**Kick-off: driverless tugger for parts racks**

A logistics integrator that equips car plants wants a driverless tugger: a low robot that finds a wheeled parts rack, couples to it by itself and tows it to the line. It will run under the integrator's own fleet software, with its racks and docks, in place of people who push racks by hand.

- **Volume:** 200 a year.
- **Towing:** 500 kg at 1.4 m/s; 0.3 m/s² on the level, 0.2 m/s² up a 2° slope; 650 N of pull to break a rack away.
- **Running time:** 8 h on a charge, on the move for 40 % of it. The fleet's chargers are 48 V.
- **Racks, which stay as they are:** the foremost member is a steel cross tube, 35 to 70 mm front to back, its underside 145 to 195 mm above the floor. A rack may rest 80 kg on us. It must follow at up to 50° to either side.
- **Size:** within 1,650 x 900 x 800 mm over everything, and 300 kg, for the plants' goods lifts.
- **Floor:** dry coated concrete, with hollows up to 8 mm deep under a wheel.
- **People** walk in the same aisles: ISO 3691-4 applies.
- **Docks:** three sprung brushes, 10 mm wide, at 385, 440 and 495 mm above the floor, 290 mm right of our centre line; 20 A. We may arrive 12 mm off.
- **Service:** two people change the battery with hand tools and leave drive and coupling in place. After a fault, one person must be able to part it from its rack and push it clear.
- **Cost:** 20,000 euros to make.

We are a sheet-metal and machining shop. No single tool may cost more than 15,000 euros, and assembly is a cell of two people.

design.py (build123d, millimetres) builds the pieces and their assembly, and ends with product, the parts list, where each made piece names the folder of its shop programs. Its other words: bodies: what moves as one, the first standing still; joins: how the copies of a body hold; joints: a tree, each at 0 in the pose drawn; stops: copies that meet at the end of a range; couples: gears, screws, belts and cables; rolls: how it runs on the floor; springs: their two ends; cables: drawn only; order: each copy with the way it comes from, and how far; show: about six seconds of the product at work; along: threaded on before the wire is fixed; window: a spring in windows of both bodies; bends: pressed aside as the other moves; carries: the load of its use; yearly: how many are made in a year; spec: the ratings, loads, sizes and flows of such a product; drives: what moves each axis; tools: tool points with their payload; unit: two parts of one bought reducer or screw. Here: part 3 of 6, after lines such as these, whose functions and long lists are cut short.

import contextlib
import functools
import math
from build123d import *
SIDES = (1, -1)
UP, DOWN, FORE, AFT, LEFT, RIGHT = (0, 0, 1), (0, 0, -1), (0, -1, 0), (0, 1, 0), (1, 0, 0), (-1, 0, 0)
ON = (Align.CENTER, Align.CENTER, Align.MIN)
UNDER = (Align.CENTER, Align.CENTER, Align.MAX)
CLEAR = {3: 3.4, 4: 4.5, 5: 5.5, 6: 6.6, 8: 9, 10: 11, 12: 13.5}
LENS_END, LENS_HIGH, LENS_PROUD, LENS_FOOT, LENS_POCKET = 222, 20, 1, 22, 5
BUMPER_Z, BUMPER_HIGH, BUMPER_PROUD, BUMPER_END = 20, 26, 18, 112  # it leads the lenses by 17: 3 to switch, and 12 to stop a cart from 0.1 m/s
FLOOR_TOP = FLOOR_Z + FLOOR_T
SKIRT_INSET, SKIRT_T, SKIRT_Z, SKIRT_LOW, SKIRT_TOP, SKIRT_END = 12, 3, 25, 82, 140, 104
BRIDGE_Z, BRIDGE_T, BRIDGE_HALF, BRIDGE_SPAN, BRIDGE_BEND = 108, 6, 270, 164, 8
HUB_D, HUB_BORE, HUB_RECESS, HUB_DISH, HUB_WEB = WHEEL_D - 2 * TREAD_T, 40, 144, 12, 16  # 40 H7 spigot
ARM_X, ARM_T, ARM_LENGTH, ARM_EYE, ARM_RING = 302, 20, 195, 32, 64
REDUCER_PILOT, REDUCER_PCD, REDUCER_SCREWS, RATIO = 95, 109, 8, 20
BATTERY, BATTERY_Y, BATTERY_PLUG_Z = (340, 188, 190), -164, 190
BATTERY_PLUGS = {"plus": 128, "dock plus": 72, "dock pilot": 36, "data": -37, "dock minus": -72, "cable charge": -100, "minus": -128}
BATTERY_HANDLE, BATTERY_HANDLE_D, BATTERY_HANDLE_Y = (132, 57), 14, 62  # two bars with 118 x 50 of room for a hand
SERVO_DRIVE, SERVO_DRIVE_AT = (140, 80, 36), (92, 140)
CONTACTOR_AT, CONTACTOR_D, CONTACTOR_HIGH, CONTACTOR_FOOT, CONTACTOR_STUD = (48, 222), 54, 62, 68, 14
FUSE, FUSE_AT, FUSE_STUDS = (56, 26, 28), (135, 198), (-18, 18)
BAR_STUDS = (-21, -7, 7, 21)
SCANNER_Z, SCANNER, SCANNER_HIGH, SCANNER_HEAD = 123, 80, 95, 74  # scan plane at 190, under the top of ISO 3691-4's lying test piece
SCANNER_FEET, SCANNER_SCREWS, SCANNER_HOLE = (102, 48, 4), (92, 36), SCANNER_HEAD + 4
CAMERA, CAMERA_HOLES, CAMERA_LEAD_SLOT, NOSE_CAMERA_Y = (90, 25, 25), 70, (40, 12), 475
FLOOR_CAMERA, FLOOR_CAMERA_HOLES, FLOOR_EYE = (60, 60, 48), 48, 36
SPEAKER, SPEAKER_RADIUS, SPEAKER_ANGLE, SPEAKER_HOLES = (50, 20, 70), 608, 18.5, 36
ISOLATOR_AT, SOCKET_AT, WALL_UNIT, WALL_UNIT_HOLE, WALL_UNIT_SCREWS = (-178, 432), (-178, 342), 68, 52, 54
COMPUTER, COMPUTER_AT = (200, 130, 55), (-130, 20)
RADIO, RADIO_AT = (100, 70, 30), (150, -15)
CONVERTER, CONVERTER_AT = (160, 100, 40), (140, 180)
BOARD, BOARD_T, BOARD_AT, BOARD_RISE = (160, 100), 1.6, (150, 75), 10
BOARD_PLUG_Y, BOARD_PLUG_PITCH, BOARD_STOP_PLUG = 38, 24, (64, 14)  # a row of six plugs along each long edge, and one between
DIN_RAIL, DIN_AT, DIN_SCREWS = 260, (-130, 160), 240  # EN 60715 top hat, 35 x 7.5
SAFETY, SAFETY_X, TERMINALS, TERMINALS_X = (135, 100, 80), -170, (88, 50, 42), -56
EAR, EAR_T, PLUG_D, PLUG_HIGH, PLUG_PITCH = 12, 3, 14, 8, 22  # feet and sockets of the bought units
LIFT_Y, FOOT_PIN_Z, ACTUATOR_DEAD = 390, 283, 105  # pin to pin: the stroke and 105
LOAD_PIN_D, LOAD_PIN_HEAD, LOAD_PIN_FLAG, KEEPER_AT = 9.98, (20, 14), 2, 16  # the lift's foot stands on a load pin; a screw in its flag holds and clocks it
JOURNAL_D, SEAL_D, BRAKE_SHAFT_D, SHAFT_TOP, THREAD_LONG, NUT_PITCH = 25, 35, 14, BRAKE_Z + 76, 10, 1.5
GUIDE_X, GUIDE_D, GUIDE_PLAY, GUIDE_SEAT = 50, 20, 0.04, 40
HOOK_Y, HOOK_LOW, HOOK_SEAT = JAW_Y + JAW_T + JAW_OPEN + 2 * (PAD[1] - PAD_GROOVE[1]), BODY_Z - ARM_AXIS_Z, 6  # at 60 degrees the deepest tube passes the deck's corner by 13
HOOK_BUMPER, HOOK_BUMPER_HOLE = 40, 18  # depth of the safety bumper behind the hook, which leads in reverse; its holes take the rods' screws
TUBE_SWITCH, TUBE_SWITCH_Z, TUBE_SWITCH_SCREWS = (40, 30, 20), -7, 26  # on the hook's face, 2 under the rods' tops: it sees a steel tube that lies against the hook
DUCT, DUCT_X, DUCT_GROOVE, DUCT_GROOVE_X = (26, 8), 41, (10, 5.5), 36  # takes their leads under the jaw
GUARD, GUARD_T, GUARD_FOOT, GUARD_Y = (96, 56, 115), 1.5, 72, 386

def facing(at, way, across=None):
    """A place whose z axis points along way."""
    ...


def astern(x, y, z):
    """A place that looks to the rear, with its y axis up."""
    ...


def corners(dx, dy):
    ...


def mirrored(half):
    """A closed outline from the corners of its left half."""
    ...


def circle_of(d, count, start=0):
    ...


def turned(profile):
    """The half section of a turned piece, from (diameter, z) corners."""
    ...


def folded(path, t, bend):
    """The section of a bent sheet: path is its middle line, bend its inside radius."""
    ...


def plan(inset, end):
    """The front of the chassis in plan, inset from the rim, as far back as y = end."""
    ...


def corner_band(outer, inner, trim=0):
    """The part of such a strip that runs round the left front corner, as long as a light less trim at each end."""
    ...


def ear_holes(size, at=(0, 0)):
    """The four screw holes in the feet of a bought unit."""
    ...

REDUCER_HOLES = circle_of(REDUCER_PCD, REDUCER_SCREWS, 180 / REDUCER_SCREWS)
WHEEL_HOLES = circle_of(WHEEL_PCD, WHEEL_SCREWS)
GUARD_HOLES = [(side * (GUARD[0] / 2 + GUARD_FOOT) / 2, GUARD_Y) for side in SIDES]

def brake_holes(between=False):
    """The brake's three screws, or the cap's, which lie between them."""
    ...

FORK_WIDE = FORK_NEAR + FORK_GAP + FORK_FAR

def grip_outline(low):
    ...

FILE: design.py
def make_fork_guard():
    x, top, t = GUARD[0] / 2, GUARD[2], GUARD_T
    with BuildPart() as guard:
        with BuildSketch(Plane.XZ):
            add(folded([(-GUARD_FOOT, t / 2), (-x, t / 2), (-x, top), (x, top), (x, t / 2), (GUARD_FOOT, t / 2)], t, t))
        extrude(amount=GUARD[1] / 2, both=True)
        with Locations(*[(x, 0) for x, _ in GUARD_HOLES]):
            Hole(CLEAR[5] / 2)
    return guard.part


# ---------------------------------------------------------------- bought units, to their data sheets
CASTOR_D = 75  # wheel diameter
CASTOR_W = 40  # tread width
CASTOR_H = BRIDGE_Z  # total height, floor to plate top
CASTOR_PL = 100  # plate length
CASTOR_PW = 85  # plate width
CASTOR_PT = 6  # plate thickness
CASTOR_HX = 80  # bolt holes apart, along the plate's length
CASTOR_HY = 60  # bolt holes apart, along its width
CASTOR_HOLE = 9  # bolt hole
CASTOR_OFF = 22  # axle behind the swivel axis
CASTOR_HUB = 44  # hub length, between the fork's legs
CASTOR_AXLE = 10  # axle bolt
CASTOR_T = 4  # fork sheet thickness
CASTOR_RACE = 64  # diameter of the swivel bearing
CASTOR_RH = 10  # height of the swivel bearing


def make_castor_plate():
    with BuildPart() as plate:
        with Locations((0, 0, -CASTOR_PT / 2)):
            Box(CASTOR_PL, CASTOR_PW, CASTOR_PT)
        fillet(plate.edges().filter_by(Axis.Z), 8)
        with GridLocations(CASTOR_HX, CASTOR_HY, 2, 2):
            Hole(CASTOR_HOLE / 2)
        with Locations((0, 0, -CASTOR_PT)):  # upper ball race
            Cone(0.36 * CASTOR_RACE, 0.46 * CASTOR_RACE, 0.45 * CASTOR_RH, rotation=(180, 0, 0), align=ON)
        floor = CASTOR_PT + CASTOR_RH + CASTOR_T
        with Locations((0, 0, -floor / 2 - 0.2)):  # king pin, riveted under the fork
            Cylinder(CASTOR_AXLE / 2 + 1, floor + 0.4 - CASTOR_PT)
        with Locations((0, 0, -floor - 0.2)):
            Cone(0.8 * CASTOR_AXLE + 1, 0.6 * CASTOR_AXLE, 0.3 * CASTOR_AXLE, rotation=(180, 0, 0), align=ON)
        Cylinder(0.8 * CASTOR_AXLE, CASTOR_PT, mode=Mode.SUBTRACT)  # the pin's head lies sunk in the plate
    return plate.part


def make_castor_fork():
    top, axle = -CASTOR_PT - CASTOR_RH, CASTOR_D / 2 - CASTOR_H
    with BuildPart() as fork:
        with BuildSketch(Plane.YZ):  # bent sheet: a crown and two legs
            with Locations((0, top - CASTOR_H)):
                RectangleRounded(CASTOR_HUB + 2 * CASTOR_T, 2 * CASTOR_H, 2.5 * CASTOR_T)
                RectangleRounded(CASTOR_HUB, 2 * CASTOR_H - 2 * CASTOR_T, 1.5 * CASTOR_T, mode=Mode.SUBTRACT)
        extrude(amount=2 * CASTOR_D, both=True)
        with BuildSketch(Plane.XZ):  # outline from the side
            with Locations((-CASTOR_OFF, axle)):
                Circle(1.3 * CASTOR_AXLE)
            with Locations((0, top - CASTOR_RH / 2)):
                Rectangle(CASTOR_RACE, CASTOR_RH)
            make_hull()
        extrude(amount=CASTOR_D, both=True, mode=Mode.INTERSECT)
        with Locations((0, 0, top)):  # lower ball race
            Cone(CASTOR_RACE / 2, 0.46 * CASTOR_RACE, 0.5 * CASTOR_RH, align=ON)
        with Locations((0, 0, top)):
            Cylinder(CASTOR_AXLE / 2 + 1.1, 3 * CASTOR_RH, mode=Mode.SUBTRACT)
        with Locations(Location((-CASTOR_OFF, 0, axle), (90, 0, 0))):
            Cylinder(CASTOR_AXLE / 2, CASTOR_HUB + 2 * CASTOR_T + 1.3 * CASTOR_AXLE)
        for side in (-1, 1):  # bolt head and nut
            with BuildSketch(Plane((-CASTOR_OFF, side * (CASTOR_HUB / 2 + CASTOR_T), axle), (1, 0, 0), (0, side, 0))):
                RegularPolygon(0.8 * CASTOR_AXLE, 6, major_radius=False)
            extrude(amount=0.65 * CASTOR_AXLE)
    return fork.part


def make_castor_wheel():
    with BuildPart() as wheel:
        with Locations(Location((-CASTOR_OFF, 0, CASTOR_D / 2 - CASTOR_H), (90, 0, 0))):
            Cylinder(CASTOR_D / 2, CASTOR_W)
        fillet(wheel.edges().filter_by(GeomType.CIRCLE), 0.16 * CASTOR_W)
        for side in (-1, 1):
            with Locations(Location((-CASTOR_OFF, side * CASTOR_W / 2, CASTOR_D / 2 - CASTOR_H), (90, 0, 0))):
                Cylinder(0.38 * CASTOR_D, 0.06 * CASTOR_W, mode=Mode.SUBTRACT)  # the rim lies in from the tread
                Cylinder(0.33 * CASTOR_D, 0.6 * CASTOR_W, mode=Mode.SUBTRACT)
        with Locations(Location((-CASTOR_OFF, 0, CASTOR_D / 2 - CASTOR_H), (90, 0, 0))):
            Cylinder(0.9 * CASTOR_AXLE + 2, CASTOR_HUB - 0.4)
            Cylinder(CASTOR_AXLE / 2 + 0.1, 2 * CASTOR_HUB, mode=Mode.SUBTRACT)
    return wheel.part


ESTOP_D = 22  # threaded body in the hole
ESTOP_COLLAR = 48  # yellow collar diameter
ESTOP_COUPLING = 29.5  # square coupling behind the panel
ESTOP_COLLAR_H = 8  # collar height
ESTOP_HEAD = 40  # mushroom head diameter
ESTOP_HEAD_H = 16  # head height
ESTOP_RISE = 32  # head's top above the panel
ESTOP_TRAVEL = 5  # travel to the latch
ESTOP_PANEL = 2  # panel thickness that it is drawn for
ESTOP_MAX_PANEL = 5  # thickest panel
ESTOP_NUT = 29  # fixing ring diameter
ESTOP_NUT_H = 6  # fixing ring height
ESTOP_DEEP = 47  # depth behind the panel's front
ESTOP_BLOCK_W = 10  # width of one contact block
ESTOP_BLOCK_L = 38  # length of the contact blocks
ESTOP_BLOCKS = 2  # contact blocks side by side
ESTOP_SCREW = 5.5  # head of a terminal screw, turned from behind


def make_estop_body():
    with BuildPart() as body:
        Cylinder(ESTOP_COLLAR / 2, ESTOP_COLLAR_H, align=ON)
        fillet(body.edges().group_by(Axis.Z)[-1], 1.2)
        Cylinder(ESTOP_D / 2, ESTOP_MAX_PANEL + ESTOP_NUT_H + 2, rotation=(180, 0, 0), align=ON)
        with Locations((0, 0, ESTOP_COLLAR_H)):
            Cylinder(0.41 * ESTOP_D + 0.15, 2 * ESTOP_TRAVEL + 2, mode=Mode.SUBTRACT)  # the head's stem slides here
    return body.part


def make_estop_head():
    with BuildPart() as head:
        with Locations((0, 0, ESTOP_RISE - ESTOP_HEAD_H / 2)):
            Cylinder(ESTOP_HEAD / 2, ESTOP_HEAD_H)
        fillet(head.edges().group_by(Axis.Z)[-1], 0.5 * ESTOP_HEAD_H)
        fillet(head.edges().group_by(Axis.Z)[0], 1.5)
        with Locations((0, 0, ESTOP_COLLAR_H - 0.8)):
            Cylinder(0.41 * ESTOP_D, ESTOP_RISE - ESTOP_COLLAR_H - 2, align=ON)
    return head.part


def make_estop_nut():
    with BuildPart() as nut:
        with Locations((0, 0, -ESTOP_PANEL - ESTOP_NUT_H / 2)):
            Cylinder(ESTOP_NUT / 2, ESTOP_NUT_H)
            with PolarLocations(ESTOP_NUT / 2, 12):
                Cylinder(0.05 * ESTOP_NUT, ESTOP_NUT_H, mode=Mode.SUBTRACT)
            Cylinder(ESTOP_D / 2, ESTOP_NUT_H, mode=Mode.SUBTRACT)
    return nut.part


def make_estop_contacts():
    top = -ESTOP_MAX_PANEL - ESTOP_NUT_H - 2
    with BuildPart() as contacts:
        with Locations((0, 0, top - 3)):
            Box(ESTOP_COUPLING, ESTOP_COUPLING, 6)  # coupling on the body's end
        fillet(contacts.edges().filter_by(Axis.Z), 2)
        with Locations((0, 0, (top - 6 - ESTOP_DEEP) / 2)):
            with GridLocations(ESTOP_BLOCK_W, 0, ESTOP_BLOCKS, 1):
                Box(ESTOP_BLOCK_W - 0.3, ESTOP_BLOCK_L, ESTOP_DEEP + top - 6)
        with GridLocations(ESTOP_BLOCK_W, ESTOP_BLOCK_L, ESTOP_BLOCKS, 2):
            with Locations((0, 0, 8 - ESTOP_DEEP)):
                Box(4.5, 12, 4.5, mode=Mode.SUBTRACT)  # the wire goes in at the block's end
        with GridLocations(ESTOP_BLOCK_W, ESTOP_BLOCK_L - 10, ESTOP_BLOCKS, 2):
            with Locations((0, 0, -ESTOP_DEEP)):
                Cylinder(ESTOP_SCREW / 2 + 0.5, 6, mode=Mode.SUBTRACT)
            with Locations((0, 0, 2.2 - ESTOP_DEEP)):
                Cylinder(ESTOP_SCREW / 2, 2.4)  # terminal screw, sunk
            with Locations((0, 0, 1 - ESTOP_DEEP)):
                Box(ESTOP_SCREW, 1, 1.6, mode=Mode.SUBTRACT)
    return contacts.part


KEYSWITCH_BEZEL = 30  # bezel diameter
KEYSWITCH_RIM = 9  # bezel height above the panel
KEYSWITCH_FACE = 19  # diameter of the turning part in the bezel
KEYSWITCH_TALL = 32  # highest point above the panel
KEYSWITCH_DRAWN = -45
KEYSWITCH_PANEL = 2  # panel thickness that the nut is drawn for
KEYSWITCH_BLOCKS = 1  # contact blocks, side by side
KEYSWITCH_DEPTH = 45  # depth behind the panel's front, without wires


def make_keyswitch_head():
    with BuildPart() as head:
        with Locations((0, 0, KEYSWITCH_RIM / 2)):
            Cylinder(KEYSWITCH_BEZEL / 2, KEYSWITCH_RIM)
        chamfer(head.edges().group_by(Axis.Z)[-1], 1.5)
        with Locations((0, 0, -8)):
            Cylinder(11, 16)  # M22 barrel through the panel
        with Locations((0, 11.5, -0.4 * KEYSWITCH_PANEL)):
            Box(3, 2.4, 0.8 * KEYSWITCH_PANEL)  # lug that sits in the hole's notch
        with Locations((0, 0, KEYSWITCH_RIM / 2 + 1)):
            Cylinder(KEYSWITCH_FACE / 2 + 0.15, KEYSWITCH_RIM - 2, mode=Mode.SUBTRACT)  # pocket for the turning part
        with Locations((0, 0, -9)):
            Cylinder(8, 14, mode=Mode.SUBTRACT)
    return head.part


def make_keyswitch_nut():
    with BuildPart() as nut:
        with Locations((0, 0, -KEYSWITCH_PANEL - 2.5)):
            Cylinder(14.3, 5)
            Cylinder(11, 5, mode=Mode.SUBTRACT)
            with PolarLocations(14.6, 12):
                Cylinder(1.2, 5, mode=Mode.SUBTRACT)  # grips for the ring spanner
    return nut.part


def make_keyswitch_lock():
    with BuildPart() as lock:
        with Locations((0, 0, KEYSWITCH_RIM / 2 + 1.75)):
            Cylinder(KEYSWITCH_FACE / 2, KEYSWITCH_RIM - 0.5)
        chamfer(lock.edges().group_by(Axis.Z)[-1], 0.6)
        with Locations((0, 0, (KEYSWITCH_RIM + KEYSWITCH_TALL) / 2 - 6)):
            Box(2, 8, KEYSWITCH_TALL - KEYSWITCH_RIM - 12, rotation=(0, 0, KEYSWITCH_DRAWN))  # the key's blade
        with BuildSketch(Plane.YZ.rotated((0, 0, KEYSWITCH_DRAWN))):
            with Locations((0, KEYSWITCH_TALL - 10)):
                RectangleRounded(24, 20, 7)
            with Locations((0, KEYSWITCH_TALL - 5)):
                Circle(2.5, mode=Mode.SUBTRACT)  # for a key ring
        extrude(amount=1, both=True)
    return lock.part


def make_keyswitch_contacts():
    deep = KEYSWITCH_DEPTH - 20
    with BuildPart() as block:
        with Locations((0, 0, -16)):
            Box(30, 34, 8)  # carrier, clamped on the barrel
        with Locations((0, 0, -14)):
            Cylinder(11.05, 4, mode=Mode.SUBTRACT)
        with Locations((0, 0, -20 - deep / 2)):
            with GridLocations(20, 1, KEYSWITCH_BLOCKS, 1):
                Box(9.8, 40, deep)
        with Locations((0, 0, -KEYSWITCH_DEPTH)):
            with GridLocations(20, 30, KEYSWITCH_BLOCKS, 2):
                Cylinder(3.3, 8, mode=Mode.SUBTRACT)
        with Locations((0, 0, -KEYSWITCH_DEPTH + 3)):
            with GridLocations(20, 30, KEYSWITCH_BLOCKS, 2):
                Cylinder(2.9, 2)  # terminal screws
                with Locations((0, 0, -1)):
                    Box(5, 0.8, 1.2, mode=Mode.SUBTRACT)
        with Locations((0, 0, -KEYSWITCH_DEPTH + 8)):
            with GridLocations(20, 40, KEYSWITCH_BLOCKS, 2):
                Box(5, 8, 4, mode=Mode.SUBTRACT)  # wire entries
    return block.part


BUTTON_BEZEL = 29.5  # bezel diameter
BUTTON_BEZEL_H = 11  # bezel height
BUTTON_THREAD = 22  # barrel thread, major diameter
BUTTON_BUTTON = 22.5  # button diameter
BUTTON_RAISE = 6  # button's top above the bezel
BUTTON_TRAVEL = 4  # button travel
BUTTON_PANEL = 2  # panel thickness for which the nut is drawn
BUTTON_BLOCKS = [-10]  # x of each contact block's middle
RELEASE_BLOCKS = [-10, 10]  # the release button has two channels
BUTTON_BLOCK_L = 40  # contact block length, along y
BUTTON_DEPTH = 52  # depth behind the panel's front


def make_button_barrel():
    with BuildPart() as barrel:
        with Locations((0, 0, BUTTON_BEZEL_H / 2)):
            Cylinder(BUTTON_BEZEL / 2, BUTTON_BEZEL_H)
        chamfer(barrel.edges().sort_by(Axis.Z)[-1], 2.2)
        with Locations((0, 0, -9)):
            Cylinder(BUTTON_THREAD / 2, 18)
        with Locations((0, 0, 1)):
            Cylinder(BUTTON_BUTTON / 2 + 0.15, 20, align=ON, mode=Mode.SUBTRACT)
        with Locations((0, BUTTON_THREAD / 2, -0.8)):
            Box(3, 2.4, 1.6)  # key for the notch in the panel
    return barrel.part


def make_button_cap():
    with BuildPart() as button:
        with Locations((0, 0, 1.2 + BUTTON_TRAVEL)):
            Cylinder(BUTTON_BUTTON / 2, BUTTON_BEZEL_H + BUTTON_RAISE - 1.2 - BUTTON_TRAVEL, align=ON)
        fillet(button.edges().sort_by(Axis.Z)[-1], 0.8)
    return button.part


def make_button_nut():
    with BuildPart() as nut:
        with BuildSketch(Plane.XY.offset(-BUTTON_PANEL)):
            Circle(14)
            with PolarLocations(14, 12):
                Circle(1, mode=Mode.SUBTRACT)  # grips for the ring spanner
            Circle(BUTTON_THREAD / 2 + 0.05, mode=Mode.SUBTRACT)
        extrude(amount=-5)
    return nut.part


def make_button_blocks(places):
    with BuildPart() as blocks:
        with BuildSketch(Plane.XY.offset(-14)):
            RectangleRounded(30, BUTTON_BLOCK_L, 2)  # collar that clips on the barrel
        extrude(amount=-10)
        with Locations((0, 0, -14)):
            Cylinder(BUTTON_THREAD / 2 + 0.05, 8, mode=Mode.SUBTRACT)
        with Locations(*[(x, 0, -12 - BUTTON_DEPTH / 2) for x in places]):
            Box(9.6, BUTTON_BLOCK_L - 2, BUTTON_DEPTH - 24)
        with Locations(*[(x, s * (BUTTON_BLOCK_L / 2 - 6), -BUTTON_DEPTH) for x in places for s in (-1, 1)]):
            Cylinder(3.3, 8, mode=Mode.SUBTRACT)  # terminal screws
        with Locations(*[(x, s * (BUTTON_BLOCK_L / 2 - 6), -BUTTON_DEPTH + 3) for x in places for s in (-1, 1)]):
            Cylinder(2.8, 2.4)
            Box(6, 0.8, 1.2, align=UNDER, mode=Mode.SUBTRACT)
    return blocks.part


LCD_W = 93  # width of the board
LCD_H = 70  # height of the board
LCD_PCB = 1.6  # thickness of the board
LCD_HX = 88  # screw holes, apart along x
LCD_HY = 65  # screw holes, apart along y
LCD_HOLE = 3  # screw hole
LCD_BEZEL_W = 83  # metal frame, width
LCD_BEZEL_H = 50  # metal frame, height
LCD_FRONT = 7.6  # metal frame's face over the board
LCD_VIEW_W = 72  # viewing area, width
LCD_VIEW_H = 40  # viewing area, height
LCD_COLS = 1  # characters in a line (1: one field of dots)
LCD_LINES = 1  # lines (1: one field of dots)
LCD_CELL_W = 66.5  # width of a character, or of the field of dots
LCD_CELL_H = 33.2  # height of a character, or of the field of dots
LCD_STEP_X = 0  # character to character
LCD_STEP_Y = 0  # line to line
LCD_PINS = 20  # holes in the pin row, 2.54 apart
LCD_PIN_X = -40.0  # pin 1, from the middle
LCD_PIN_Y = 32.5  # pin row, from the middle
LCD_BACK = 3.6  # depth behind the board's front face


def make_lcd_board():
    with BuildPart() as board:
        with Locations((0, 0, -LCD_PCB / 2)):
            Box(LCD_W, LCD_H, LCD_PCB)
        with GridLocations(LCD_HX, LCD_HY, 2, 2):
            Hole(LCD_HOLE / 2)
        with Locations(*[(LCD_PIN_X + 2.54 * i, LCD_PIN_Y, 0) for i in range(LCD_PINS)]):
            Hole(0.5)
    return board.part

def make_lcd_bezel():
    with BuildPart() as bezel:
        with Locations((0, 0, LCD_FRONT / 2)):
            Box(LCD_BEZEL_W, LCD_BEZEL_H, LCD_FRONT)
        with Locations((0, 0, LCD_FRONT / 2 - 0.25)):
            Box(LCD_BEZEL_W - 1, LCD_BEZEL_H - 1, LCD_FRONT - 0.5, mode=Mode.SUBTRACT)
        with Locations((0, 0, LCD_FRONT)):
            Box(LCD_VIEW_W, LCD_VIEW_H, 2, mode=Mode.SUBTRACT)
    return bezel.part


def make_lcd_screen():
    with BuildPart() as screen:
        with Locations((0, 0, LCD_FRONT / 2 - 0.25)):
            Box(LCD_BEZEL_W - 1, LCD_BEZEL_H - 1, LCD_FRONT - 0.5)  # the glass and the light guide behind it
        with Locations((0, 0, LCD_FRONT - 0.5)):
            with GridLocations(LCD_STEP_X, LCD_STEP_Y, LCD_COLS, LCD_LINES):
                Box(LCD_CELL_W, LCD_CELL_H, 0.5)
    return screen.part


def make_lcd_chips():
    with BuildPart() as chips:
        with Locations((-LCD_W / 5, -2, -(LCD_PCB + LCD_BACK) / 2), (LCD_W / 5, -2, -(LCD_PCB + LCD_BACK) / 2)):
            Cylinder(8, LCD_BACK - LCD_PCB)  # bare chips under drops of epoxy
        fillet(chips.edges().group_by(Axis.Z)[0], 1.5)
    return chips.part


TAPER_BORE = 25  # bore
TAPER_OD = 52  # outside diameter
TAPER_T = 16.25  # width in all, back to back
TAPER_B = 15  # width of the inner ring
TAPER_CW = 13  # width of the outer ring
TAPER_RI = 1  # inner ring: corner radius at the back, smallest
TAPER_RO = 1.0  # outer ring: corner radius at the back, smallest
TAPER_ROLLER = 6.3  # roller diameter, middle
TAPER_N = 16  # rollers
TAPER_ANGLE = 13.856  # outer raceway from the axis
TAPER_LEAN = 11.921  # roller axis from the shaft's axis
TAPER_APEX = -82.886  # height where the cones meet
TAPER_S = 93.196  # from there to the roller's middle


def make_bearing_cup():
    slope = math.tan(math.radians(TAPER_ANGLE))
    with BuildPart() as ring:
        Cylinder(TAPER_OD / 2, TAPER_CW, align=ON)
        fillet(ring.edges().filter_by(GeomType.CIRCLE).sort_by(Axis.Z)[0], TAPER_RO)
        Cone(0.04 - TAPER_APEX * slope, 0.04 + (TAPER_CW - TAPER_APEX) * slope, TAPER_CW, align=ON, mode=Mode.SUBTRACT)
    return ring.part


def make_bearing_cone():
    half = math.radians(TAPER_ANGLE - TAPER_LEAN)  # the roller's own taper
    slope = math.tan(math.radians(TAPER_LEAN) - half)
    long = 0.68 * TAPER_B
    low, high = TAPER_T - 0.87 * TAPER_B, TAPER_T - 0.19 * TAPER_B  # the raceway lies between two ribs
    r_low, r_high = (low - TAPER_APEX) * slope + 0.05, (high - TAPER_APEX) * slope + 0.05
    cage = (TAPER_BORE + TAPER_OD) / 4 + 0.2 * TAPER_ROLLER
    flare = 0.41 * TAPER_B * math.tan(math.radians(TAPER_LEAN))
    with BuildPart() as ring:
        with Locations((0, 0, (low + high) / 2)):
            Cone(cage - flare, cage + flare, 0.82 * TAPER_B)
            Cone(cage - flare - 0.12 * TAPER_ROLLER, cage + flare - 0.12 * TAPER_ROLLER, 0.82 * TAPER_B, mode=Mode.SUBTRACT)
        with Locations(*[Rot(0, 0, 360 * k / TAPER_N) * Pos(0, 0, TAPER_APEX) * Rot(0, TAPER_LEAN, 0) * Pos(0, 0, TAPER_S) for k in range(TAPER_N)]):
            Cone((TAPER_S - long / 2) * math.tan(half), (TAPER_S + long / 2) * math.tan(half), long)
        with BuildSketch(Plane.XZ):
            Polygon((TAPER_BORE / 2, TAPER_T - TAPER_B), (r_low + 0.12 * TAPER_ROLLER, TAPER_T - TAPER_B), (r_low + 0.12 * TAPER_ROLLER, low), (r_low, low), (r_high, high),
                    (r_high + 0.35 * TAPER_ROLLER, high), (r_high + 0.35 * TAPER_ROLLER, TAPER_T), (TAPER_BORE / 2, TAPER_T), align=None)
        revolve(axis=Axis.Z)
        fillet(ring.edges().filter_by(GeomType.CIRCLE).group_by(Axis.Z)[-1].sort_by(SortBy.RADIUS)[0], TAPER_RI)
    return ring.part


RAIL_L = 300  # rail length; cut to order
RAIL_WR = 20  # rail width
RAIL_HR = 17.5  # rail height
RAIL_WAIST = 14.6  # rail width between the ball tracks
RAIL_PITCH = 60  # rail holes' pitch
RAIL_END = 7  # least distance from a rail hole to the rail's end
RAIL_HOLE = 6  # rail's screw hole
RAIL_HEAD = 9.5  # counterbore diameter
RAIL_SINK = 8.5  # counterbore depth
RAIL_H = 30  # height from the rail's underside to the carriage's top
RAIL_GAP = 4.6  # carriage's height above the rail's underside
RAIL_W = 44  # carriage width
RAIL_BODY = 44  # carriage width below the flange; W where it has none
RAIL_FLANGE = 8  # flange thickness
RAIL_LC = 77.5  # carriage length over its end caps
RAIL_LB = 50.5  # length of its steel block
RAIL_BX = 36  # carriage holes' pitch along the rail
RAIL_BY = 32  # carriage holes' pitch across
RAIL_TH = 5  # carriage holes' thread
RAIL_DEEP = 6  # carriage holes' thread depth


def rail_bar(length, play):  # the rail's section, grown by the play, drawn along x
    w, n, h = RAIL_WR / 2 + play, RAIL_WAIST / 2 + play, RAIL_HR
    with BuildPart() as bar:
        with BuildSketch(Plane.YZ):
            with BuildLine():
                Polyline((0, -play), (w, -play), (w, h * 0.45), (n, h * 0.58), (n, h * 0.68), (w, h * 0.8), (w, h * 0.95 + play), (w - h * 0.05, h + play), (0, h + play), close=True)
            make_face()
            mirror(about=Plane.YZ)
        extrude(amount=length / 2, both=True)
    return bar.part


def make_rail():
    count = int((RAIL_L - 2 * RAIL_END) // RAIL_PITCH) + 1
    with BuildPart() as rail:
        add(rail_bar(RAIL_L, 0))
        with Locations((0, 0, RAIL_HR)):
            with GridLocations(RAIL_PITCH, 1, count, 1):
                CounterBoreHole(RAIL_HOLE / 2, RAIL_HEAD / 2, RAIL_SINK)
    return rail.part


def make_rail_block():
    with BuildPart() as carriage:
        with Locations((0, 0, RAIL_H)):
            Box(RAIL_LB, RAIL_BODY, RAIL_H - RAIL_GAP, align=UNDER)
            Box(RAIL_LB, RAIL_W, RAIL_FLANGE, align=UNDER)
        chamfer(carriage.edges().filter_by(Axis.X).group_by(Axis.Z)[-1], RAIL_H * 0.02)
        with Locations((0, 0, RAIL_GAP)):  # the plastic end caps, a little smaller than the block
            Box(RAIL_LC, RAIL_BODY * 0.97, (RAIL_H - RAIL_GAP) * 0.95, align=ON)
        with Locations((RAIL_LC / 2 - RAIL_H * 0.04, 0, RAIL_GAP), (RAIL_H * 0.04 - RAIL_LC / 2, 0, RAIL_GAP)):  # the line between cap and end seal
            Box(0.3, RAIL_W, RAIL_H, align=ON, mode=Mode.SUBTRACT)
            Box(0.3, RAIL_BODY * 0.94, (RAIL_H - RAIL_GAP) * 0.92, align=ON)
        add(rail_bar(RAIL_LC, 0.15), mode=Mode.SUBTRACT)
        with Locations((0, 0, RAIL_H - RAIL_DEEP / 2)):
            with GridLocations(RAIL_BX, RAIL_BY, 2, 2):
                Cylinder(RAIL_TH / 2, RAIL_DEEP, mode=Mode.SUBTRACT)
    return carriage.part


BRAKE_OD = 87  # coil body's diameter
BRAKE_L = 42.3  # length from the mounting face
BRAKE_PCD = 72  # circle of the three mounting screws
BRAKE_HOLE = 4.3  # hole for a mounting screw
BRAKE_SLEEVE = 8  # diameter of the spacer sleeves round the screws
BRAKE_FLANGE = 6  # thickness of the steel flange on z = 0
BRAKE_DISC = 6  # friction disc's thickness
BRAKE_PLATE = 5  # armature plate's thickness
BRAKE_GAP = 0.2  # air gap when braked
BRAKE_BORE = 14  # hub's bore, H7
BRAKE_KEY = 5  # keyway's width
BRAKE_KH = 2.3  # keyway's depth in the hub
BRAKE_HUB = 24  # hub's outer diameter
BRAKE_HL = 18  # hub's length
BRAKE_WIRE = 1.6  # lead's outer diameter
BRAKE_LEAD_Z = 24.7  # height of the leads


def brake_posts(d, low, high):
    """Upright round bars where the three screws pass."""
    with BuildPart() as bars:
        with Locations(*[(BRAKE_PCD / 2 * math.cos(math.radians(a)), BRAKE_PCD / 2 * math.sin(math.radians(a)), (low + high) / 2) for a in (90, 210, 330)]):
            Cylinder(d / 2, high - low)
    return bars.part


def make_brake_body():
    low = BRAKE_FLANGE + BRAKE_DISC + BRAKE_PLATE + BRAKE_GAP
    with BuildPart() as body:
        with Locations((0, 0, (low + BRAKE_L) / 2)):
            Cylinder(BRAKE_OD / 2, BRAKE_L - low)
        chamfer(body.edges().group_by(Axis.Z)[-1], 0.01 * BRAKE_OD)
        with Locations((0, 0, BRAKE_L)):
            Cylinder(BRAKE_PCD * 0.36, 1.6, mode=Mode.SUBTRACT)  # shallow recess on the back
        add(brake_posts(BRAKE_SLEEVE, 0, low + 1))
        Cylinder(BRAKE_OD / 2, BRAKE_FLANGE, align=ON)
        with Locations((0, 0, BRAKE_L / 2)):
            Cylinder(BRAKE_HUB / 2 + 0.5, BRAKE_L, mode=Mode.SUBTRACT)
        add(brake_posts(BRAKE_HOLE, 0, BRAKE_L), mode=Mode.SUBTRACT)
        with Locations((0, -BRAKE_OD / 2, BRAKE_LEAD_Z)):
            Box(2 * BRAKE_WIRE + 1, 6, BRAKE_WIRE + 1, mode=Mode.SUBTRACT)  # where the leads come out
    return body.part


def make_brake_plate():
    low = BRAKE_FLANGE + BRAKE_DISC
    with BuildPart() as plate:
        with Locations((0, 0, low + BRAKE_PLATE / 2)):
            Cylinder(BRAKE_OD / 2 - 0.5, BRAKE_PLATE)
            Cylinder(BRAKE_HUB / 2 + 0.5, BRAKE_PLATE, mode=Mode.SUBTRACT)
        add(brake_posts(BRAKE_SLEEVE + 0.4, low, low + BRAKE_PLATE), mode=Mode.SUBTRACT)  # it slides on the sleeves
    return plate.part


def make_brake_rotor():
    with BuildPart() as rotor:
        with Locations((0, 0, BRAKE_FLANGE + BRAKE_DISC / 2)):
            Cylinder((BRAKE_PCD - BRAKE_SLEEVE) / 2 - 1, BRAKE_DISC)
        with Locations((0, 0, BRAKE_FLANGE + BRAKE_HL / 2)):
            Cylinder(BRAKE_HUB / 2, BRAKE_HL)
            Cylinder(BRAKE_BORE / 2, BRAKE_HL, mode=Mode.SUBTRACT)
            Box(BRAKE_KEY, BRAKE_BORE / 2 + BRAKE_KH, BRAKE_HL, align=(Align.CENTER, Align.MIN, Align.CENTER), mode=Mode.SUBTRACT)
    return rotor.part


def make_brake_leads():
    with BuildPart() as leads:
        with Locations(*[Location((x, -BRAKE_OD / 2 - 6, BRAKE_LEAD_Z), (90, 0, 0)) for x in (-0.55 * BRAKE_WIRE, 0.55 * BRAKE_WIRE)]):
            Cylinder(BRAKE_WIRE / 2, 17.5)
    return leads.part


BUSH_BORE = 20  # shaft diameter
BUSH_OD = 23  # housing bore
BUSH_L = 16.5  # length in all, flange included
BUSH_FLANGE = 30  # flange diameter
BUSH_WALL = 1.5  # wall and flange thickness
BUSH_CH = 0.6  # length of the 20 degree lead-in outside


def make_bush():
    lead = BUSH_CH * math.tan(math.radians(20))
    with BuildPart() as bush:
        with Locations((0, 0, BUSH_WALL - BUSH_L)):
            Cylinder(BUSH_OD / 2, BUSH_L, align=ON)
        chamfer(bush.edges().filter_by(GeomType.CIRCLE).sort_by(Axis.Z)[0], BUSH_CH, lead, reference=bush.faces().filter_by(GeomType.CYLINDER)[0])
        Cylinder(BUSH_FLANGE / 2, BUSH_WALL, align=ON)
        Cylinder(BUSH_BORE / 2, 3 * BUSH_L, mode=Mode.SUBTRACT)
        fillet(bush.edges().filter_by(GeomType.CIRCLE).group_by(Axis.Z)[-1].sort_by(SortBy.RADIUS)[0], 0.9 * BUSH_WALL)  # the bend
        with Locations((0, -BUSH_FLANGE / 2, 0)):
            Box(0.1 + 0.008 * BUSH_OD, BUSH_FLANGE, 3 * BUSH_L, mode=Mode.SUBTRACT)  # the joint
    return bush.part


CLIP_T = 1.2  # ring thickness
CLIP_LUG = 4  # height of the lugs, across the ring
CLIP_B = 2.6  # ring's width opposite the gap
CLIP_HOLE = 2  # plier holes
CLIP_WIDE = 4  # width of a lug, along the ring
CLIP_GROOVE = 19  # groove diameter
CLIP_GAP = 3.6  # gap between the lugs, fitted


def make_shaft_circlip():
    inner = CLIP_GROOVE / 2  # it sits on the groove's floor
    across = CLIP_GAP / 2 + CLIP_WIDE / 2  # from the middle to a plier hole
    with BuildPart() as ring:
        with BuildSketch() as flat:
            with Locations((0, 0.2 * CLIP_B)):
                Circle(inner + 0.8 * CLIP_B)  # off centre: the ring thins towards its lugs
            with Locations((-across, -0.6 * inner), (across, -0.6 * inner)):
                Rectangle(CLIP_WIDE, inner + CLIP_LUG, align=(Align.CENTER, Align.MAX))
            Circle(inner + CLIP_LUG, mode=Mode.INTERSECT)
            Circle(inner, mode=Mode.SUBTRACT)
            Rectangle(CLIP_GAP, inner + 2 * CLIP_LUG, align=(Align.CENTER, Align.MAX), mode=Mode.SUBTRACT)
            fillet(flat.vertices(), 0.15 * CLIP_B)
            down = math.sqrt((inner + CLIP_LUG - CLIP_HOLE) ** 2 - across**2)
            with Locations((-across, -down), (across, -down)):
                Circle(CLIP_HOLE / 2, mode=Mode.SUBTRACT)  # for the pliers
        extrude(amount=CLIP_T)
    return ring.part


RING_T = 2  # ring thickness
RING_LUG = 6.7  # height of the lugs, across the ring
RING_B = 4.7  # ring's width opposite the gap
RING_HOLE = 2.5  # plier holes
RING_FLOOR = 55  # groove diameter
RING_GAP = 7.6  # gap between the lugs, fitted


def make_bore_circlip():
    outer = RING_FLOOR / 2  # it presses on the groove's floor
    reach, across = outer - RING_LUG + RING_HOLE, RING_GAP / 2 + RING_HOLE  # a plier hole from the middle of the ring, and of the gap
    turn = math.asin(across / reach)
    with BuildPart() as ring:
        with BuildSketch() as flat:
            Circle(outer + RING_B)
            with Locations((0, -0.2 * RING_B)):
                Circle(outer - 0.8 * RING_B, mode=Mode.SUBTRACT)  # off centre: the ring thins towards its lugs
            with Locations(Location((0, 0, 0), (0, 0, math.degrees(turn)))):
                with Locations((-RING_GAP / 4, -outer)):
                    Rectangle(2 * RING_HOLE + RING_GAP / 2, 2 * RING_LUG)
            mirror(about=Plane.YZ)
            Circle(outer, mode=Mode.INTERSECT)
            Rectangle(RING_GAP, 2 * outer, align=(Align.CENTER, Align.MAX), mode=Mode.SUBTRACT)
            fillet(flat.vertices(), 0.2 * RING_B)
            with Locations(*[(side * across, -reach * math.cos(turn)) for side in (-1, 1)]):
                Circle(RING_HOLE / 2, mode=Mode.SUBTRACT)  # for the pliers
        extrude(amount=RING_T)
    return ring.part


LIP_D = 35  # shaft diameter
LIP_OD = 52  # outer diameter, of the housing's bore
LIP_W = 7  # width


def make_lip_seal():
    r, h, w = LIP_D / 2, (LIP_OD - LIP_D) / 2, LIP_W  # h is the room between shaft and housing
    ring = [(0.93, 0), (1, 0.1), (1, 0.9), (0.93, 1), (0.76, 1), (0.72, 0.95), (0.72, 0.28)]
    # the lip touches the shaft at 0.72 of the width: steep (45 deg) on the oil side, shallow (25 deg) on the air side
    lip = [(0.3, 0.28), (0.25, 0.42), (0.3, 0.56), (0.3, 0.76), (0.36, 0.8), (0.36, 0.88), (0.3, 0.95), (0.23, 0.95), (0, 0.72), (0.205, 0.28), (0.22, 0)]
    with BuildPart() as seal:
        with BuildSketch(Plane.XZ):
            with BuildLine():
                Polyline(*[(r + a * h, b * w) for a, b in ring], *[(r + a * w, b * w) for a, b in lip], close=True)
            make_face()
            with Locations((r + 0.34 * w, 0.66 * w)):
                Circle(0.07 * w)  # the garter spring, in its groove, a little to the air side of the edge
        revolve(axis=Axis.Z)
    return seal.part


RIVNUT_D = 6  # thread
RIVNUT_BODY = 8.9  # body diameter
RIVNUT_HEAD = 13  # head diameter
RIVNUT_HT = 1.5  # head thickness
RIVNUT_L = 15.5  # whole length before setting
RIVNUT_TL = 6.5  # threaded length, at the far end
RIVNUT_NECK = 7.2  # bore of the thin-walled neck


def make_rivet_nut():
    with BuildPart() as nut:
        Cylinder(RIVNUT_HEAD / 2, RIVNUT_HT, align=ON)
        Cylinder(RIVNUT_BODY / 2, RIVNUT_L - RIVNUT_HT, align=UNDER)
        chamfer(nut.faces().sort_by(Axis.Z)[0].edges(), 0.4)
        with Locations((0, 0, (RIVNUT_HT - RIVNUT_L) / 2 - 0.3)):
            with PolarLocations(RIVNUT_BODY / 2, 24):  # straight knurl
                Box(0.3, 0.06 * RIVNUT_BODY, RIVNUT_L - RIVNUT_HT - 0.6, mode=Mode.SUBTRACT)
        Cylinder(RIVNUT_D / 2, 3 * RIVNUT_L, mode=Mode.SUBTRACT)
        with Locations((0, 0, RIVNUT_HT - RIVNUT_L + RIVNUT_TL)):  # the neck that folds
            Cylinder(RIVNUT_NECK / 2, RIVNUT_L, align=ON, mode=Mode.SUBTRACT)
    return nut.part


# ---------------------------------------------------------------- bought drive units
MOTOR_SQUARE, MOTOR_FLANGE, MOTOR_PILOT, MOTOR_PCD, MOTOR_D, MOTOR_LONG = 80, 12, 70, 90, 78, 170
MOTOR_SHAFT, MOTOR_KEY, MOTOR_BEARINGS, MOTOR_SOCKET_Y = (19, 35), (6, 25, 12), (-14, -116), 52
MOTOR_SOCKETS = {"power": -68, "release": -130, "encoder": -156}
REDUCER_BACK, REDUCER_FLANGE, REDUCER_NOSE, REDUCER_FACE, REDUCER_BEARINGS = -77, (120, 10), 32, 50, (-8, 9)
REDUCER_X = ARM_X - ARM_T / 2
INPUT_HUB, INPUT_SCREW_Z = 38, REDUCER_BACK + 12


def ring(inner, outer, low, high):
    with BuildPart() as part:
        revolve(turned([(inner, low), (outer, low), (outer, high), (inner, high)]), Axis.Z)
    return part.part


def make_motor_housing():
    """z = 0 is the flange's face, and the shaft points along z."""
    with BuildPart() as housing:
        with BuildSketch():
            RectangleRounded(MOTOR_SQUARE, MOTOR_SQUARE, 7)
            with Locations(*circle_of(MOTOR_PCD, 4, 45)):
                Circle(CLEAR[6] / 2, mode=Mode.SUBTRACT)
        extrude(amount=-MOTOR_FLANGE)
        Cylinder(MOTOR_D / 2, MOTOR_LONG, align=UNDER)
        Cylinder(MOTOR_PILOT / 2 - 0.02, 3, align=ON)
        with Locations(*[facing((0, 0, z), (0, 1, 0)) for z in MOTOR_SOCKETS.values()]):
            Cylinder(10, MOTOR_SOCKET_Y, align=ON)
        revolve(turned([(0, 3), (21, 3), (21, -2), (42, -2), (42, -14), (70, -14), (70, -104), (42, -104), (42, -116), (70, -116), (70, -166), (0, -166)]), Axis.Z, mode=Mode.SUBTRACT)
    return housing.part


def make_motor_stator():
    with BuildPart() as stator:
        add(ring(42, 70, -92, -26))
        add(ring(46, 66, -101, -17))  # the ends of the winding
    return stator.part


def make_motor_rotor():
    d, long = MOTOR_SHAFT
    with BuildPart() as rotor:
        revolve(turned([(0, long), (d - 1, long), (d, long - 0.5), (d, 0), (19.96, 0), (19.96, -14.1), (26, -14.1), (26, -26), (41, -26), (41, -92), (26, -92), (26, -103.9),
                        (19.96, -103.9), (19.96, -119), (58, -119), (58, -123), (15, -123), (15, -149), (8, -149), (8, -160), (0, -160)]), Axis.Z)
        with BuildSketch(Plane(astern(0, 0, long - 2 - MOTOR_KEY[1] / 2))):
            SlotOverall(MOTOR_KEY[1], MOTOR_KEY[0], rotation=90)
        extrude(amount=MOTOR_KEY[2])
    return rotor.part


def make_motor_bearing():
    return ring(20, 42, 0, 12)


def make_motor_brake():
    return ring(24, 70, -146, -123.2)


def make_motor_encoder():
    return ring(8.2, 48, -166, -151)


def make_reducer_housing():
    """z = 0 is the face on the swing arm, and the wheel lies along z."""
    flange, thick = REDUCER_FLANGE
    with BuildPart() as housing:
        with BuildSketch(Plane.XY.offset(REDUCER_BACK)):
            RectangleRounded(MOTOR_SQUARE, MOTOR_SQUARE, 7)
        extrude(amount=20)
        revolve(turned([(0, REDUCER_BACK + 20), (90, REDUCER_BACK + 20), (90, -thick), (flange, -thick), (flange, 0), (REDUCER_PILOT - 0.04, 0),
                        (REDUCER_PILOT - 0.04, REDUCER_NOSE - 1), (REDUCER_PILOT - 2, REDUCER_NOSE), (0, REDUCER_NOSE)]), Axis.Z)
        revolve(turned([(0, REDUCER_BACK), (MOTOR_PILOT, REDUCER_BACK), (MOTOR_PILOT, REDUCER_BACK + 4), (44, REDUCER_BACK + 4), (44, -38), (72, -38), (72, -8), (80, -8),
                        (80, REDUCER_NOSE), (0, REDUCER_NOSE)]), Axis.Z, mode=Mode.SUBTRACT)
        with Locations(*REDUCER_HOLES):
            Hole(CLEAR[6] / 2)
        with Locations(*[(x, y, REDUCER_BACK) for x, y in circle_of(MOTOR_PCD, 4, 45)]):
            Cylinder(3, 16, align=ON, mode=Mode.SUBTRACT)
        with Locations(facing((0, 0, INPUT_SCREW_Z), LEFT)):  # way in for the hub's set screw
            Cylinder(4.5, MOTOR_SQUARE, align=ON, mode=Mode.SUBTRACT)
    return housing.part


def make_reducer_input():
    """The keyed hub with the first sun wheel."""
    mouth = REDUCER_BACK + 4.5
    with BuildPart() as hub:
        revolve(turned([(MOTOR_SHAFT[0], mouth), (INPUT_HUB, mouth), (INPUT_HUB, -39), (16, -39), (16, -20), (0, -20), (0, -41), (MOTOR_SHAFT[0], -41)]), Axis.Z)
        with Locations((0, 0, mouth)):
            Box(MOTOR_KEY[0], MOTOR_KEY[2] + 0.3, 31, align=(Align.CENTER, Align.MIN, Align.MIN), mode=Mode.SUBTRACT)
        with Locations(facing((0, 0, INPUT_SCREW_Z), LEFT)):
            Cylinder(3, INPUT_HUB, align=ON, mode=Mode.SUBTRACT)
    return hub.part


def make_reducer_output():
    """The planet carrier with its flange: a 40 spigot and six M8 on 63."""
    top = REDUCER_FACE + HUB_WEB
    with BuildPart() as output:
        revolve(turned([(0, -19), (17, -19), (17, -37), (71, -37), (71, -10), (56, -10), (56, -8.1), (49.96, -8.1), (49.96, REDUCER_NOSE + 1), (80, REDUCER_NOSE + 1), (80, REDUCER_FACE),
                        (HUB_BORE - 0.04, REDUCER_FACE), (HUB_BORE - 0.04, top - 1), (HUB_BORE - 2, top), (6, top), (6, top - 14), (0, top - 14)]), Axis.Z)
        with Locations(*[(x, y, REDUCER_FACE) for x, y in WHEEL_HOLES]):
            Hole(4, 17)
    return output.part


def make_reducer_bearing():
    return ring(50, 80, 0, 16)


def make_reducer_seal():
    return ring(50, 80, 26, REDUCER_NOSE)


GEAR_CASE, GEAR_CASE_Z, ACTUATOR_MOTOR_X, ACTUATOR_TUBE, ACTUATOR_ROD, ACTUATOR_EYE, PISTON = (82, 44, 32), 16, 38, 33, 20, 10.2, 8
ACTUATOR_LEAD, ACTUATOR_CRANK = [(GEAR_CASE[0] - GEAR_CASE[1] / 2 + 8, 0, GEAR_CASE_Z + z) for z in (8, 24)]
CRANK_Z = FOOT_PIN_Z + ACTUATOR_CRANK[2]


def make_actuator_case(stroke):
    """The rear pin lies along y through the origin, and the rod runs out along z."""
    top, half = GEAR_CASE_Z + GEAR_CASE[2], GEAR_CASE[1] / 2
    with BuildPart() as case:
        with BuildSketch(Plane.XY.offset(GEAR_CASE_Z)):
            with Locations((-half, 0)):
                RectangleRounded(*GEAR_CASE[:2], 15, align=(Align.MIN, Align.CENTER))
        extrude(amount=GEAR_CASE[2])
        with BuildSketch(Plane.XZ):
            Circle(11)
            Rectangle(22, GEAR_CASE_Z, align=(Align.CENTER, Align.MIN))
            Circle(ACTUATOR_EYE / 2, mode=Mode.SUBTRACT)
        extrude(amount=ACTUATOR_ROD / 2, both=True)
        with Locations((0, 0, top)):
            Cylinder(ACTUATOR_TUBE / 2, stroke + ACTUATOR_DEAD - 22 - top, align=ON)
            Cylinder(13.5, stroke + PISTON, align=ON, mode=Mode.SUBTRACT)
            Cylinder(ACTUATOR_ROD / 2 + 0.05, stroke + ACTUATOR_DEAD, align=ON, mode=Mode.SUBTRACT)
            with Locations((ACTUATOR_MOTOR_X, 0, 0)):
                Cylinder(19, 62, align=ON)
        with Locations(facing(ACTUATOR_LEAD, RIGHT), facing(ACTUATOR_CRANK, RIGHT)):
            Cylinder(5, 9, align=ON)
        with BuildSketch(Plane(facing(ACTUATOR_CRANK, RIGHT))):  # a 6 mm key winds it by hand
            RegularPolygon(3, 6, major_radius=False)
        extrude(amount=8, mode=Mode.SUBTRACT)
    return case.part


def make_actuator_rod(stroke):
    low, pin = GEAR_CASE_Z + GEAR_CASE[2], stroke + ACTUATOR_DEAD
    with BuildPart() as rod:
        revolve(turned([(0, low), (26.8, low), (26.8, low + PISTON), (ACTUATOR_ROD, low + PISTON), (ACTUATOR_ROD, pin + 9), (ACTUATOR_ROD - 2, pin + 10), (0, pin + 10)]), Axis.Z)
        with Locations(facing((0, 0, pin), LEFT)):
            Hole(ACTUATOR_EYE / 2)
    return rod.part


ENCODER_D, ENCODER_HIGH, ENCODER_TETHER, ENCODER_SOCKET = 58, 25, 1, (40, 0, 14)
ENCODER_COLLAR, ENCODER_SCREW_Z = (26, 8), 29.5


def make_encoder_body():
    with BuildPart() as body:
        with BuildSketch() as tether:
            Circle(ENCODER_D / 2)
            for angle in (90, 210, 330):
                with Locations(Rot(0, 0, angle) * Pos(BRAKE_PCD / 2 - 6, 0)):
                    SlotCenterToCenter(12, 12)
            with Locations(*brake_holes()):
                Circle(CLEAR[4] / 2, mode=Mode.SUBTRACT)
        extrude(tether.sketch, amount=ENCODER_TETHER)
        Cylinder(ENCODER_D / 2, ENCODER_HIGH, align=ON)
        chamfer(body.edges().group_by(Axis.Z)[-1], 1.5)
        with Locations(facing(ENCODER_SOCKET, RIGHT)):
            Cylinder(PLUG_D / 2, 15, align=ON)
        Hole(10.05)
    return body.part


def make_encoder_hub():
    """The hollow shaft, with the collar for its set screw."""
    low = ENCODER_SCREW_Z - ENCODER_COLLAR[1] / 2
    with BuildPart() as hub:
        add(ring(BRAKE_SHAFT_D, 20, 0, low))
        add(ring(BRAKE_SHAFT_D, ENCODER_COLLAR[0], low, low + ENCODER_COLLAR[1]))
        with Locations(astern(0, 0, ENCODER_SCREW_Z)):
            Cylinder(2, ENCODER_COLLAR[0], align=ON, mode=Mode.SUBTRACT)
    return hub.part


# ---------------------------------------------------------------- bought electrics
def row(count, y=0, pitch=PLUG_PITCH):
    return [((k - (count - 1) / 2) * pitch, y) for k in range(count)]


def sockets(names, places, high):
    return {name: Vector(x, y, high) for name, (x, y) in zip(names.split(", "), places)}


STUD_HIGH, DIN_HIGH, DIN_WIDE = 10, 7.5, 35
DRIVE_SOCKETS = sockets("bus in, encoder, bus out, motor, plus, minus, speed, stop, logic", row(4, -10) + row(5, 10), SERVO_DRIVE[2] + PLUG_HIGH)
CONTACTOR_SOCKETS = sockets("inner, outer, coil", [(-CONTACTOR_STUD, 0), (CONTACTOR_STUD, 0), (0, -16)], CONTACTOR_HIGH + STUD_HIGH)
FUSE_SOCKETS = sockets("out, in", [(x, 0) for x in FUSE_STUDS], FUSE[2] + STUD_HIGH)
BAR_SOCKETS = sockets("battery, right drive, left drive, converter", [(x, 0) for x in BAR_STUDS], FUSE[2] + STUD_HIGH)
COMPUTER_SOCKETS = sockets("supply, safety, rear camera, floor camera, board, hood camera, nose camera, speaker, radio", row(9), COMPUTER[2] + PLUG_HIGH)
RADIO_SOCKETS = sockets("computer", [(-25, 0)], RADIO[2] + PLUG_HIGH)
CONVERTER_SOCKETS = sockets("out, minus, plus, enable", row(4), CONVERTER[2] + PLUG_HIGH)
SAFETY_SOCKETS = sockets("computer, mode key, reset, stops out, supply, actuators, front scanner, rear edge, stops in, hitch, left scanner, front edge, "
                         "right scanner, right release, release button, load pin, hook, left release, right stop, right speed, right coil, left coil, left speed, left stop",
                         [at for y in (-30, -10, 10, 30) for at in row(6, y)], SAFETY[2] + PLUG_HIGH)
TERMINAL_SOCKETS = sockets("safety, computer, board, converter, right logic, left logic", row(5, -10, 16)[1:] + row(2, 10, 64), TERMINALS[2])
BOARD_SOCKETS = sockets("display, computer, front right light, front left light, drives, supply, rear right light, rear left light, lift, clamp, brake, encoder, stop",
                        row(6, -BOARD_PLUG_Y, BOARD_PLUG_PITCH) + row(6, BOARD_PLUG_Y, BOARD_PLUG_PITCH) + [BOARD_STOP_PLUG], BOARD_T)
SCANNER_BASE, SCANNER_SOCKET = 45, (0, SCANNER / 2 + PLUG_HIGH, 8)
WALL_UNIT_FLANGE, WALL_UNIT_DEEP = 4, 35


def unit_case(size, plugs, fins):
    """A bought unit on two feet, with its keyed sockets on top and cooling fins beside them."""
    with BuildPart() as unit:
        with BuildSketch():
            RectangleRounded(*size[:2], 4)
        extrude(amount=size[2])
        with BuildSketch():
            RectangleRounded(size[0] + 2 * EAR, size[1] - EAR, 4)
            with Locations(*ear_holes(size)):
                Circle(CLEAR[4] / 2, mode=Mode.SUBTRACT)
        extrude(amount=EAR_T)
        with Locations(*[(0, side * (size[1] / 2 - 7 * (k + 1)), size[2]) for side in SIDES for k in range(fins)]):
            Box(size[0], 4, 16, mode=Mode.SUBTRACT)
        with Locations(*plugs.values()):
            Cylinder(PLUG_D / 2, PLUG_HIGH, align=UNDER)
    return unit.part


def make_servo_drive():
    return unit_case(SERVO_DRIVE, DRIVE_SOCKETS, 2)


def make_computer():
    return unit_case(COMPUTER, COMPUTER_SOCKETS, 7)


def make_converter():
    return unit_case(CONVERTER, CONVERTER_SOCKETS, 5)


def make_radio():
    with BuildPart() as radio:
        add(unit_case(RADIO, RADIO_SOCKETS, 1))
        with Locations((30, -15, RADIO[2]), (30, 15, RADIO[2])):  # aerials, under the plastic hood
            Cone(5, 3.5, 110, align=ON)
    return radio.part


def make_battery():
    with BuildPart() as battery:
        with BuildSketch():
            RectangleRounded(*BATTERY[:2], 8)
        extrude(amount=BATTERY[2])
        with Locations(*[astern(x, BATTERY[1] / 2, BATTERY_PLUG_Z - FLOOR_TOP) for x in BATTERY_PLUGS.values()]):
            Cylinder(10, PLUG_HIGH, align=ON)
        half, top = BATTERY_HANDLE[0] / 2, BATTERY[2] + BATTERY_HANDLE[1]
        for y in (-BATTERY_HANDLE_Y, BATTERY_HANDLE_Y):
            with BuildLine():
                FilletPolyline((-half, y, BATTERY[2]), (-half, y, top), (half, y, top), (half, y, BATTERY[2]), radius=BATTERY_HANDLE_D)
            with BuildSketch(Plane((-half, y, BATTERY[2]))):
                Circle(BATTERY_HANDLE_D / 2)
            sweep()
    return battery.part


def stud_block(body, high, studs):
    """A bought unit on a foot with two screws, with its terminal studs on top."""
    with BuildPart() as block:
        with BuildSketch():
            SlotCenterToCenter(CONTACTOR_FOOT, 12)
            with GridLocations(CONTACTOR_FOOT, 1, 2, 1):
                Circle(CLEAR[4] / 2, mode=Mode.SUBTRACT)
        extrude(amount=EAR_T)
        extrude(body, amount=high)
        with Locations(*studs.values()):
            Cylinder(4.5, STUD_HIGH, align=UNDER)
    return block.part


def make_contactor():
    return stud_block(Circle(CONTACTOR_D / 2), CONTACTOR_HIGH, CONTACTOR_SOCKETS)


def make_fuse():
    return stud_block(RectangleRounded(*FUSE[:2], 4), FUSE[2], FUSE_SOCKETS)


def make_resistor():
    """In a ribbed aluminium case; the brake chopper has the same one."""
    case = make_fuse()
    with BuildPart() as resistor:
        add(case)
        with Locations(*[(0, side * FUSE[1] / 2, z) for side in SIDES for z in (10, 16, 22)]):
            Box(FUSE[0], 8, 3, mode=Mode.SUBTRACT)
    return resistor.part


def make_minus_bar():
    return stud_block(RectangleRounded(*FUSE[:2], 4), FUSE[2], BAR_SOCKETS)


def make_din_rail():
    half = [(12.5, 1), (12.5, DIN_HIGH), (DIN_WIDE / 2, DIN_HIGH), (DIN_WIDE / 2, DIN_HIGH - 1), (13.5, DIN_HIGH - 1), (13.5, 0)]
    with BuildPart() as rail:
        with BuildSketch(Plane.YZ):
            Polygon(*mirrored(half), align=None)
        extrude(amount=DIN_RAIL / 2, both=True)
        with GridLocations(DIN_SCREWS, 1, 2, 1):
            Hole(CLEAR[4] / 2)
    return rail.part


def rail_unit(size):
    """A bought unit that clips on the top hat rail; z = 0 is the rail's top."""
    with BuildPart() as unit:
        Box(*size, align=ON)
        chamfer(unit.edges().filter_by(Axis.X).group_by(Axis.Z)[-1], 8)
        with BuildSketch(Plane.YZ):
            lip = DIN_WIDE / 2
            Polygon((lip, 0), (lip, -1), (lip - 0.5, -1), (lip + 0.5, -4), (lip + 1.5, -4), (lip + 1.5, 0), align=None)
            mirror(about=Plane.YZ)
        extrude(amount=size[0] / 2, both=True)
    return unit.part


def make_safety_controller():
    with BuildPart() as controller:
        add(rail_unit(SAFETY))
        with Locations(*SAFETY_SOCKETS.values()):
            Cylinder(PLUG_D / 2, PLUG_HIGH, align=UNDER)
    return controller.part


def make_terminals():
    with BuildPart() as terminals:
        add(rail_unit(TERMINALS))
        with Locations(*[(x, 0, TERMINALS[2]) for x, _ in row(4, 0, 16)]):
            Box(0.6, TERMINALS[1], 20, mode=Mode.SUBTRACT)
    return terminals.part


def make_scanner():
    """Four screws in its feet hold it from above, so that it is changed without touching the bracket's levelling."""
    head, top = SCANNER_HEAD, SCANNER_HIGH
    with BuildPart() as scanner:
        with BuildSketch():
            RectangleRounded(SCANNER, SCANNER, 10)
        extrude(amount=SCANNER_BASE)
        with BuildSketch():
            RectangleRounded(*SCANNER_FEET[:2], 5)
            with Locations(*corners(*SCANNER_SCREWS)):
                Circle(CLEAR[4] / 2, mode=Mode.SUBTRACT)
        extrude(amount=SCANNER_FEET[2])
        revolve(turned([(0, SCANNER_BASE), (72, SCANNER_BASE), (72, 52), (58, 52), (head - 4, top - 12), (head, top - 12), (head, top - 2), (head - 4, top), (0, top)]), Axis.Z)
        with Locations(facing(SCANNER_SOCKET, FORE)):
            Cylinder(PLUG_D / 2, PLUG_HIGH, align=ON)
    return scanner.part


def make_hook_bumper():
    """z = 0 is its sticky face; y runs up from the rods' plane."""
    with BuildPart() as bumper:
        extrude(grip_outline(HOOK_LOW - DUCT[1]), amount=HOOK_BUMPER)
        fillet(bumper.edges().group_by(Axis.Z)[-1], 3)
        with GridLocations(2 * GUIDE_X, 1, 2, 1):
            Hole(HOOK_BUMPER_HOLE / 2)
    return bumper.part


def make_tube_switch():
    with BuildPart() as switch:
        with BuildSketch():
            RectangleRounded(*TUBE_SWITCH[:2], 2)
            with GridLocations(TUBE_SWITCH_SCREWS, 1, 2, 1):
                Circle(CLEAR[4] / 2, mode=Mode.SUBTRACT)
        extrude(amount=TUBE_SWITCH[2])
    return switch.part


def make_load_pin():
    """z = 0 is the face of its flag, on the fork."""
    head, high = LOAD_PIN_HEAD
    with BuildPart() as pin:
        revolve(turned([*shank(LOAD_PIN_D, FORK_WIDE), (LOAD_PIN_D, 0), (head, 0), (head, high), (0, high)]), Axis.Z)
        with BuildSketch():
            SlotCenterPoint((-KEEPER_AT / 2, 0), (0, 0), 12)
            with Locations((-KEEPER_AT, 0)):
                Circle(CLEAR[4] / 2, mode=Mode.SUBTRACT)
        extrude(amount=LOAD_PIN_FLAG)
    return pin.part


def make_camera():
    with BuildPart() as camera:
        with BuildSketch():
            RectangleRounded(*CAMERA[:2], 10)
        extrude(amount=CAMERA[2])
        with Locations(*[(x, 0, CAMERA[2]) for x in (-30, -10, 20, 34)]):
            Hole(4.5, 1)
        with GridLocations(CAMERA_HOLES, 1, 2, 1):
            Cylinder(2, 8, align=ON, mode=Mode.SUBTRACT)
    return camera.part


def make_floor_camera():
    with BuildPart() as camera:
        with BuildSketch():
            RectangleRounded(*FLOOR_CAMERA[:2], 4)
        extrude(amount=FLOOR_CAMERA[2])
        Cylinder(FLOOR_EYE / 2 - 3, 4, align=ON, mode=Mode.SUBTRACT)
        with Locations((0, 0, FLOOR_CAMERA[2])):
            Cylinder(PLUG_D / 2, PLUG_HIGH, align=ON)
        with Locations(*corners(FLOOR_CAMERA_HOLES, FLOOR_CAMERA_HOLES)):
            Cylinder(2, 8, align=ON, mode=Mode.SUBTRACT)
    return camera.part


def make_speaker():
    with BuildPart() as speaker:
        Box(*SPEAKER, align=ON)
        fillet(speaker.edges().filter_by(Axis.Y), 4)
        with Locations(facing((0, -SPEAKER[1] / 2, SPEAKER[2] - 28), FORE)):
            Cone(8, 21, 8, align=UNDER, mode=Mode.SUBTRACT)
        with GridLocations(SPEAKER_HOLES, 1, 2, 1):
            Cylinder(2, 8, align=ON, mode=Mode.SUBTRACT)
    return speaker.part


def make_light_strip():
    with BuildPart() as strip:
        extrude(corner_band(SKIRT_INSET - 3, SKIRT_INSET, LENS_FOOT + 2), amount=5, both=True)
    return strip.part


def make_safety_edge():
    with BuildPart() as edge:
        with BuildSketch(Plane.XY.offset(BUMPER_Z)):
            add(plan(-BUMPER_PROUD, -BUMPER_END))
        extrude(amount=BUMPER_HIGH)
        fillet(edge.edges().filter_by(Plane.XY).filter_by(lambda e: e.center().Y < -BUMPER_END - 1), 6)
        with BuildSketch(Plane.XY.offset(BUMPER_Z)):
            add(plan(SKIRT_INSET, 0))
        extrude(amount=BUMPER_HIGH, mode=Mode.SUBTRACT)
    return edge.part


def wall_unit():
    with BuildPart() as unit:
        with BuildSketch():
            RectangleRounded(WALL_UNIT, WALL_UNIT, 6)
            with Locations(*corners(WALL_UNIT_SCREWS, WALL_UNIT_SCREWS)):
                Circle(CLEAR[5] / 2, mode=Mode.SUBTRACT)
        extrude(amount=WALL_UNIT_FLANGE)
        Cylinder(WALL_UNIT_HOLE / 2 - 1, WALL_UNIT_DEEP, align=UNDER)
        Cylinder(24, 16, align=ON)
    return unit.part


def make_isolator():
    with BuildPart() as isolator:
        add(wall_unit())
        with BuildSketch():
            SlotOverall(46, 12, rotation=90)
        extrude(amount=32)
    return isolator.part


def make_charge_socket():
    with BuildPart() as socket:
        add(wall_unit())
        with Locations((0, 0, 16)):
            with PolarLocations(11, 3, 90):
                Hole(4, 18)
            with Locations((0, -24)):  # key
                Box(5, 8, 20, mode=Mode.SUBTRACT)
    return socket.part


# ---------------------------------------------------------------- standard parts
CAP_HEADS = {4: (7, 3), 5: (8.5, 4), 6: (10, 5), 8: (13, 6), 10: (16, 8)}  # head and key
BUTTON_HEADS = {4: (7.6, 2.2, 2.5), 5: (9.5, 2.75, 3), 6: (10.5, 3.3, 4), 8: (14, 4.4, 5)}  # head, its height, key
PAN_HEADS = {2.5: (5, 2.1), 3: (5.6, 2.4)}
STANDOFF_STUD, STANDOFF_THREAD, LOCK_NUT, SOFT_WASHER, SQUEEZE = 10, 12, (38, 7), (18, 2), 0.3
WASHERS = {5: (5.3, 10, 1), 12: (13, 24, 2.5)}  # bore, outside, thickness

NYLON_NUTS = {5: (8, 4.7, 6.2), 12: (18, 10.8, 14.4)}  # across flats, height of the hexagon and in all
WELD_NUT, WELD_NUT_COLLAR, STATIC_STRAP_T = (14, 5.6), (10.4, 0.9), 2
BULKHEAD_D, BULKHEAD_NUT, BULKHEAD_OUT, BULKHEAD_IN = 16, (19, 3), 18, 22  # thread, nut, and how far it stands out on each side of the wall's face
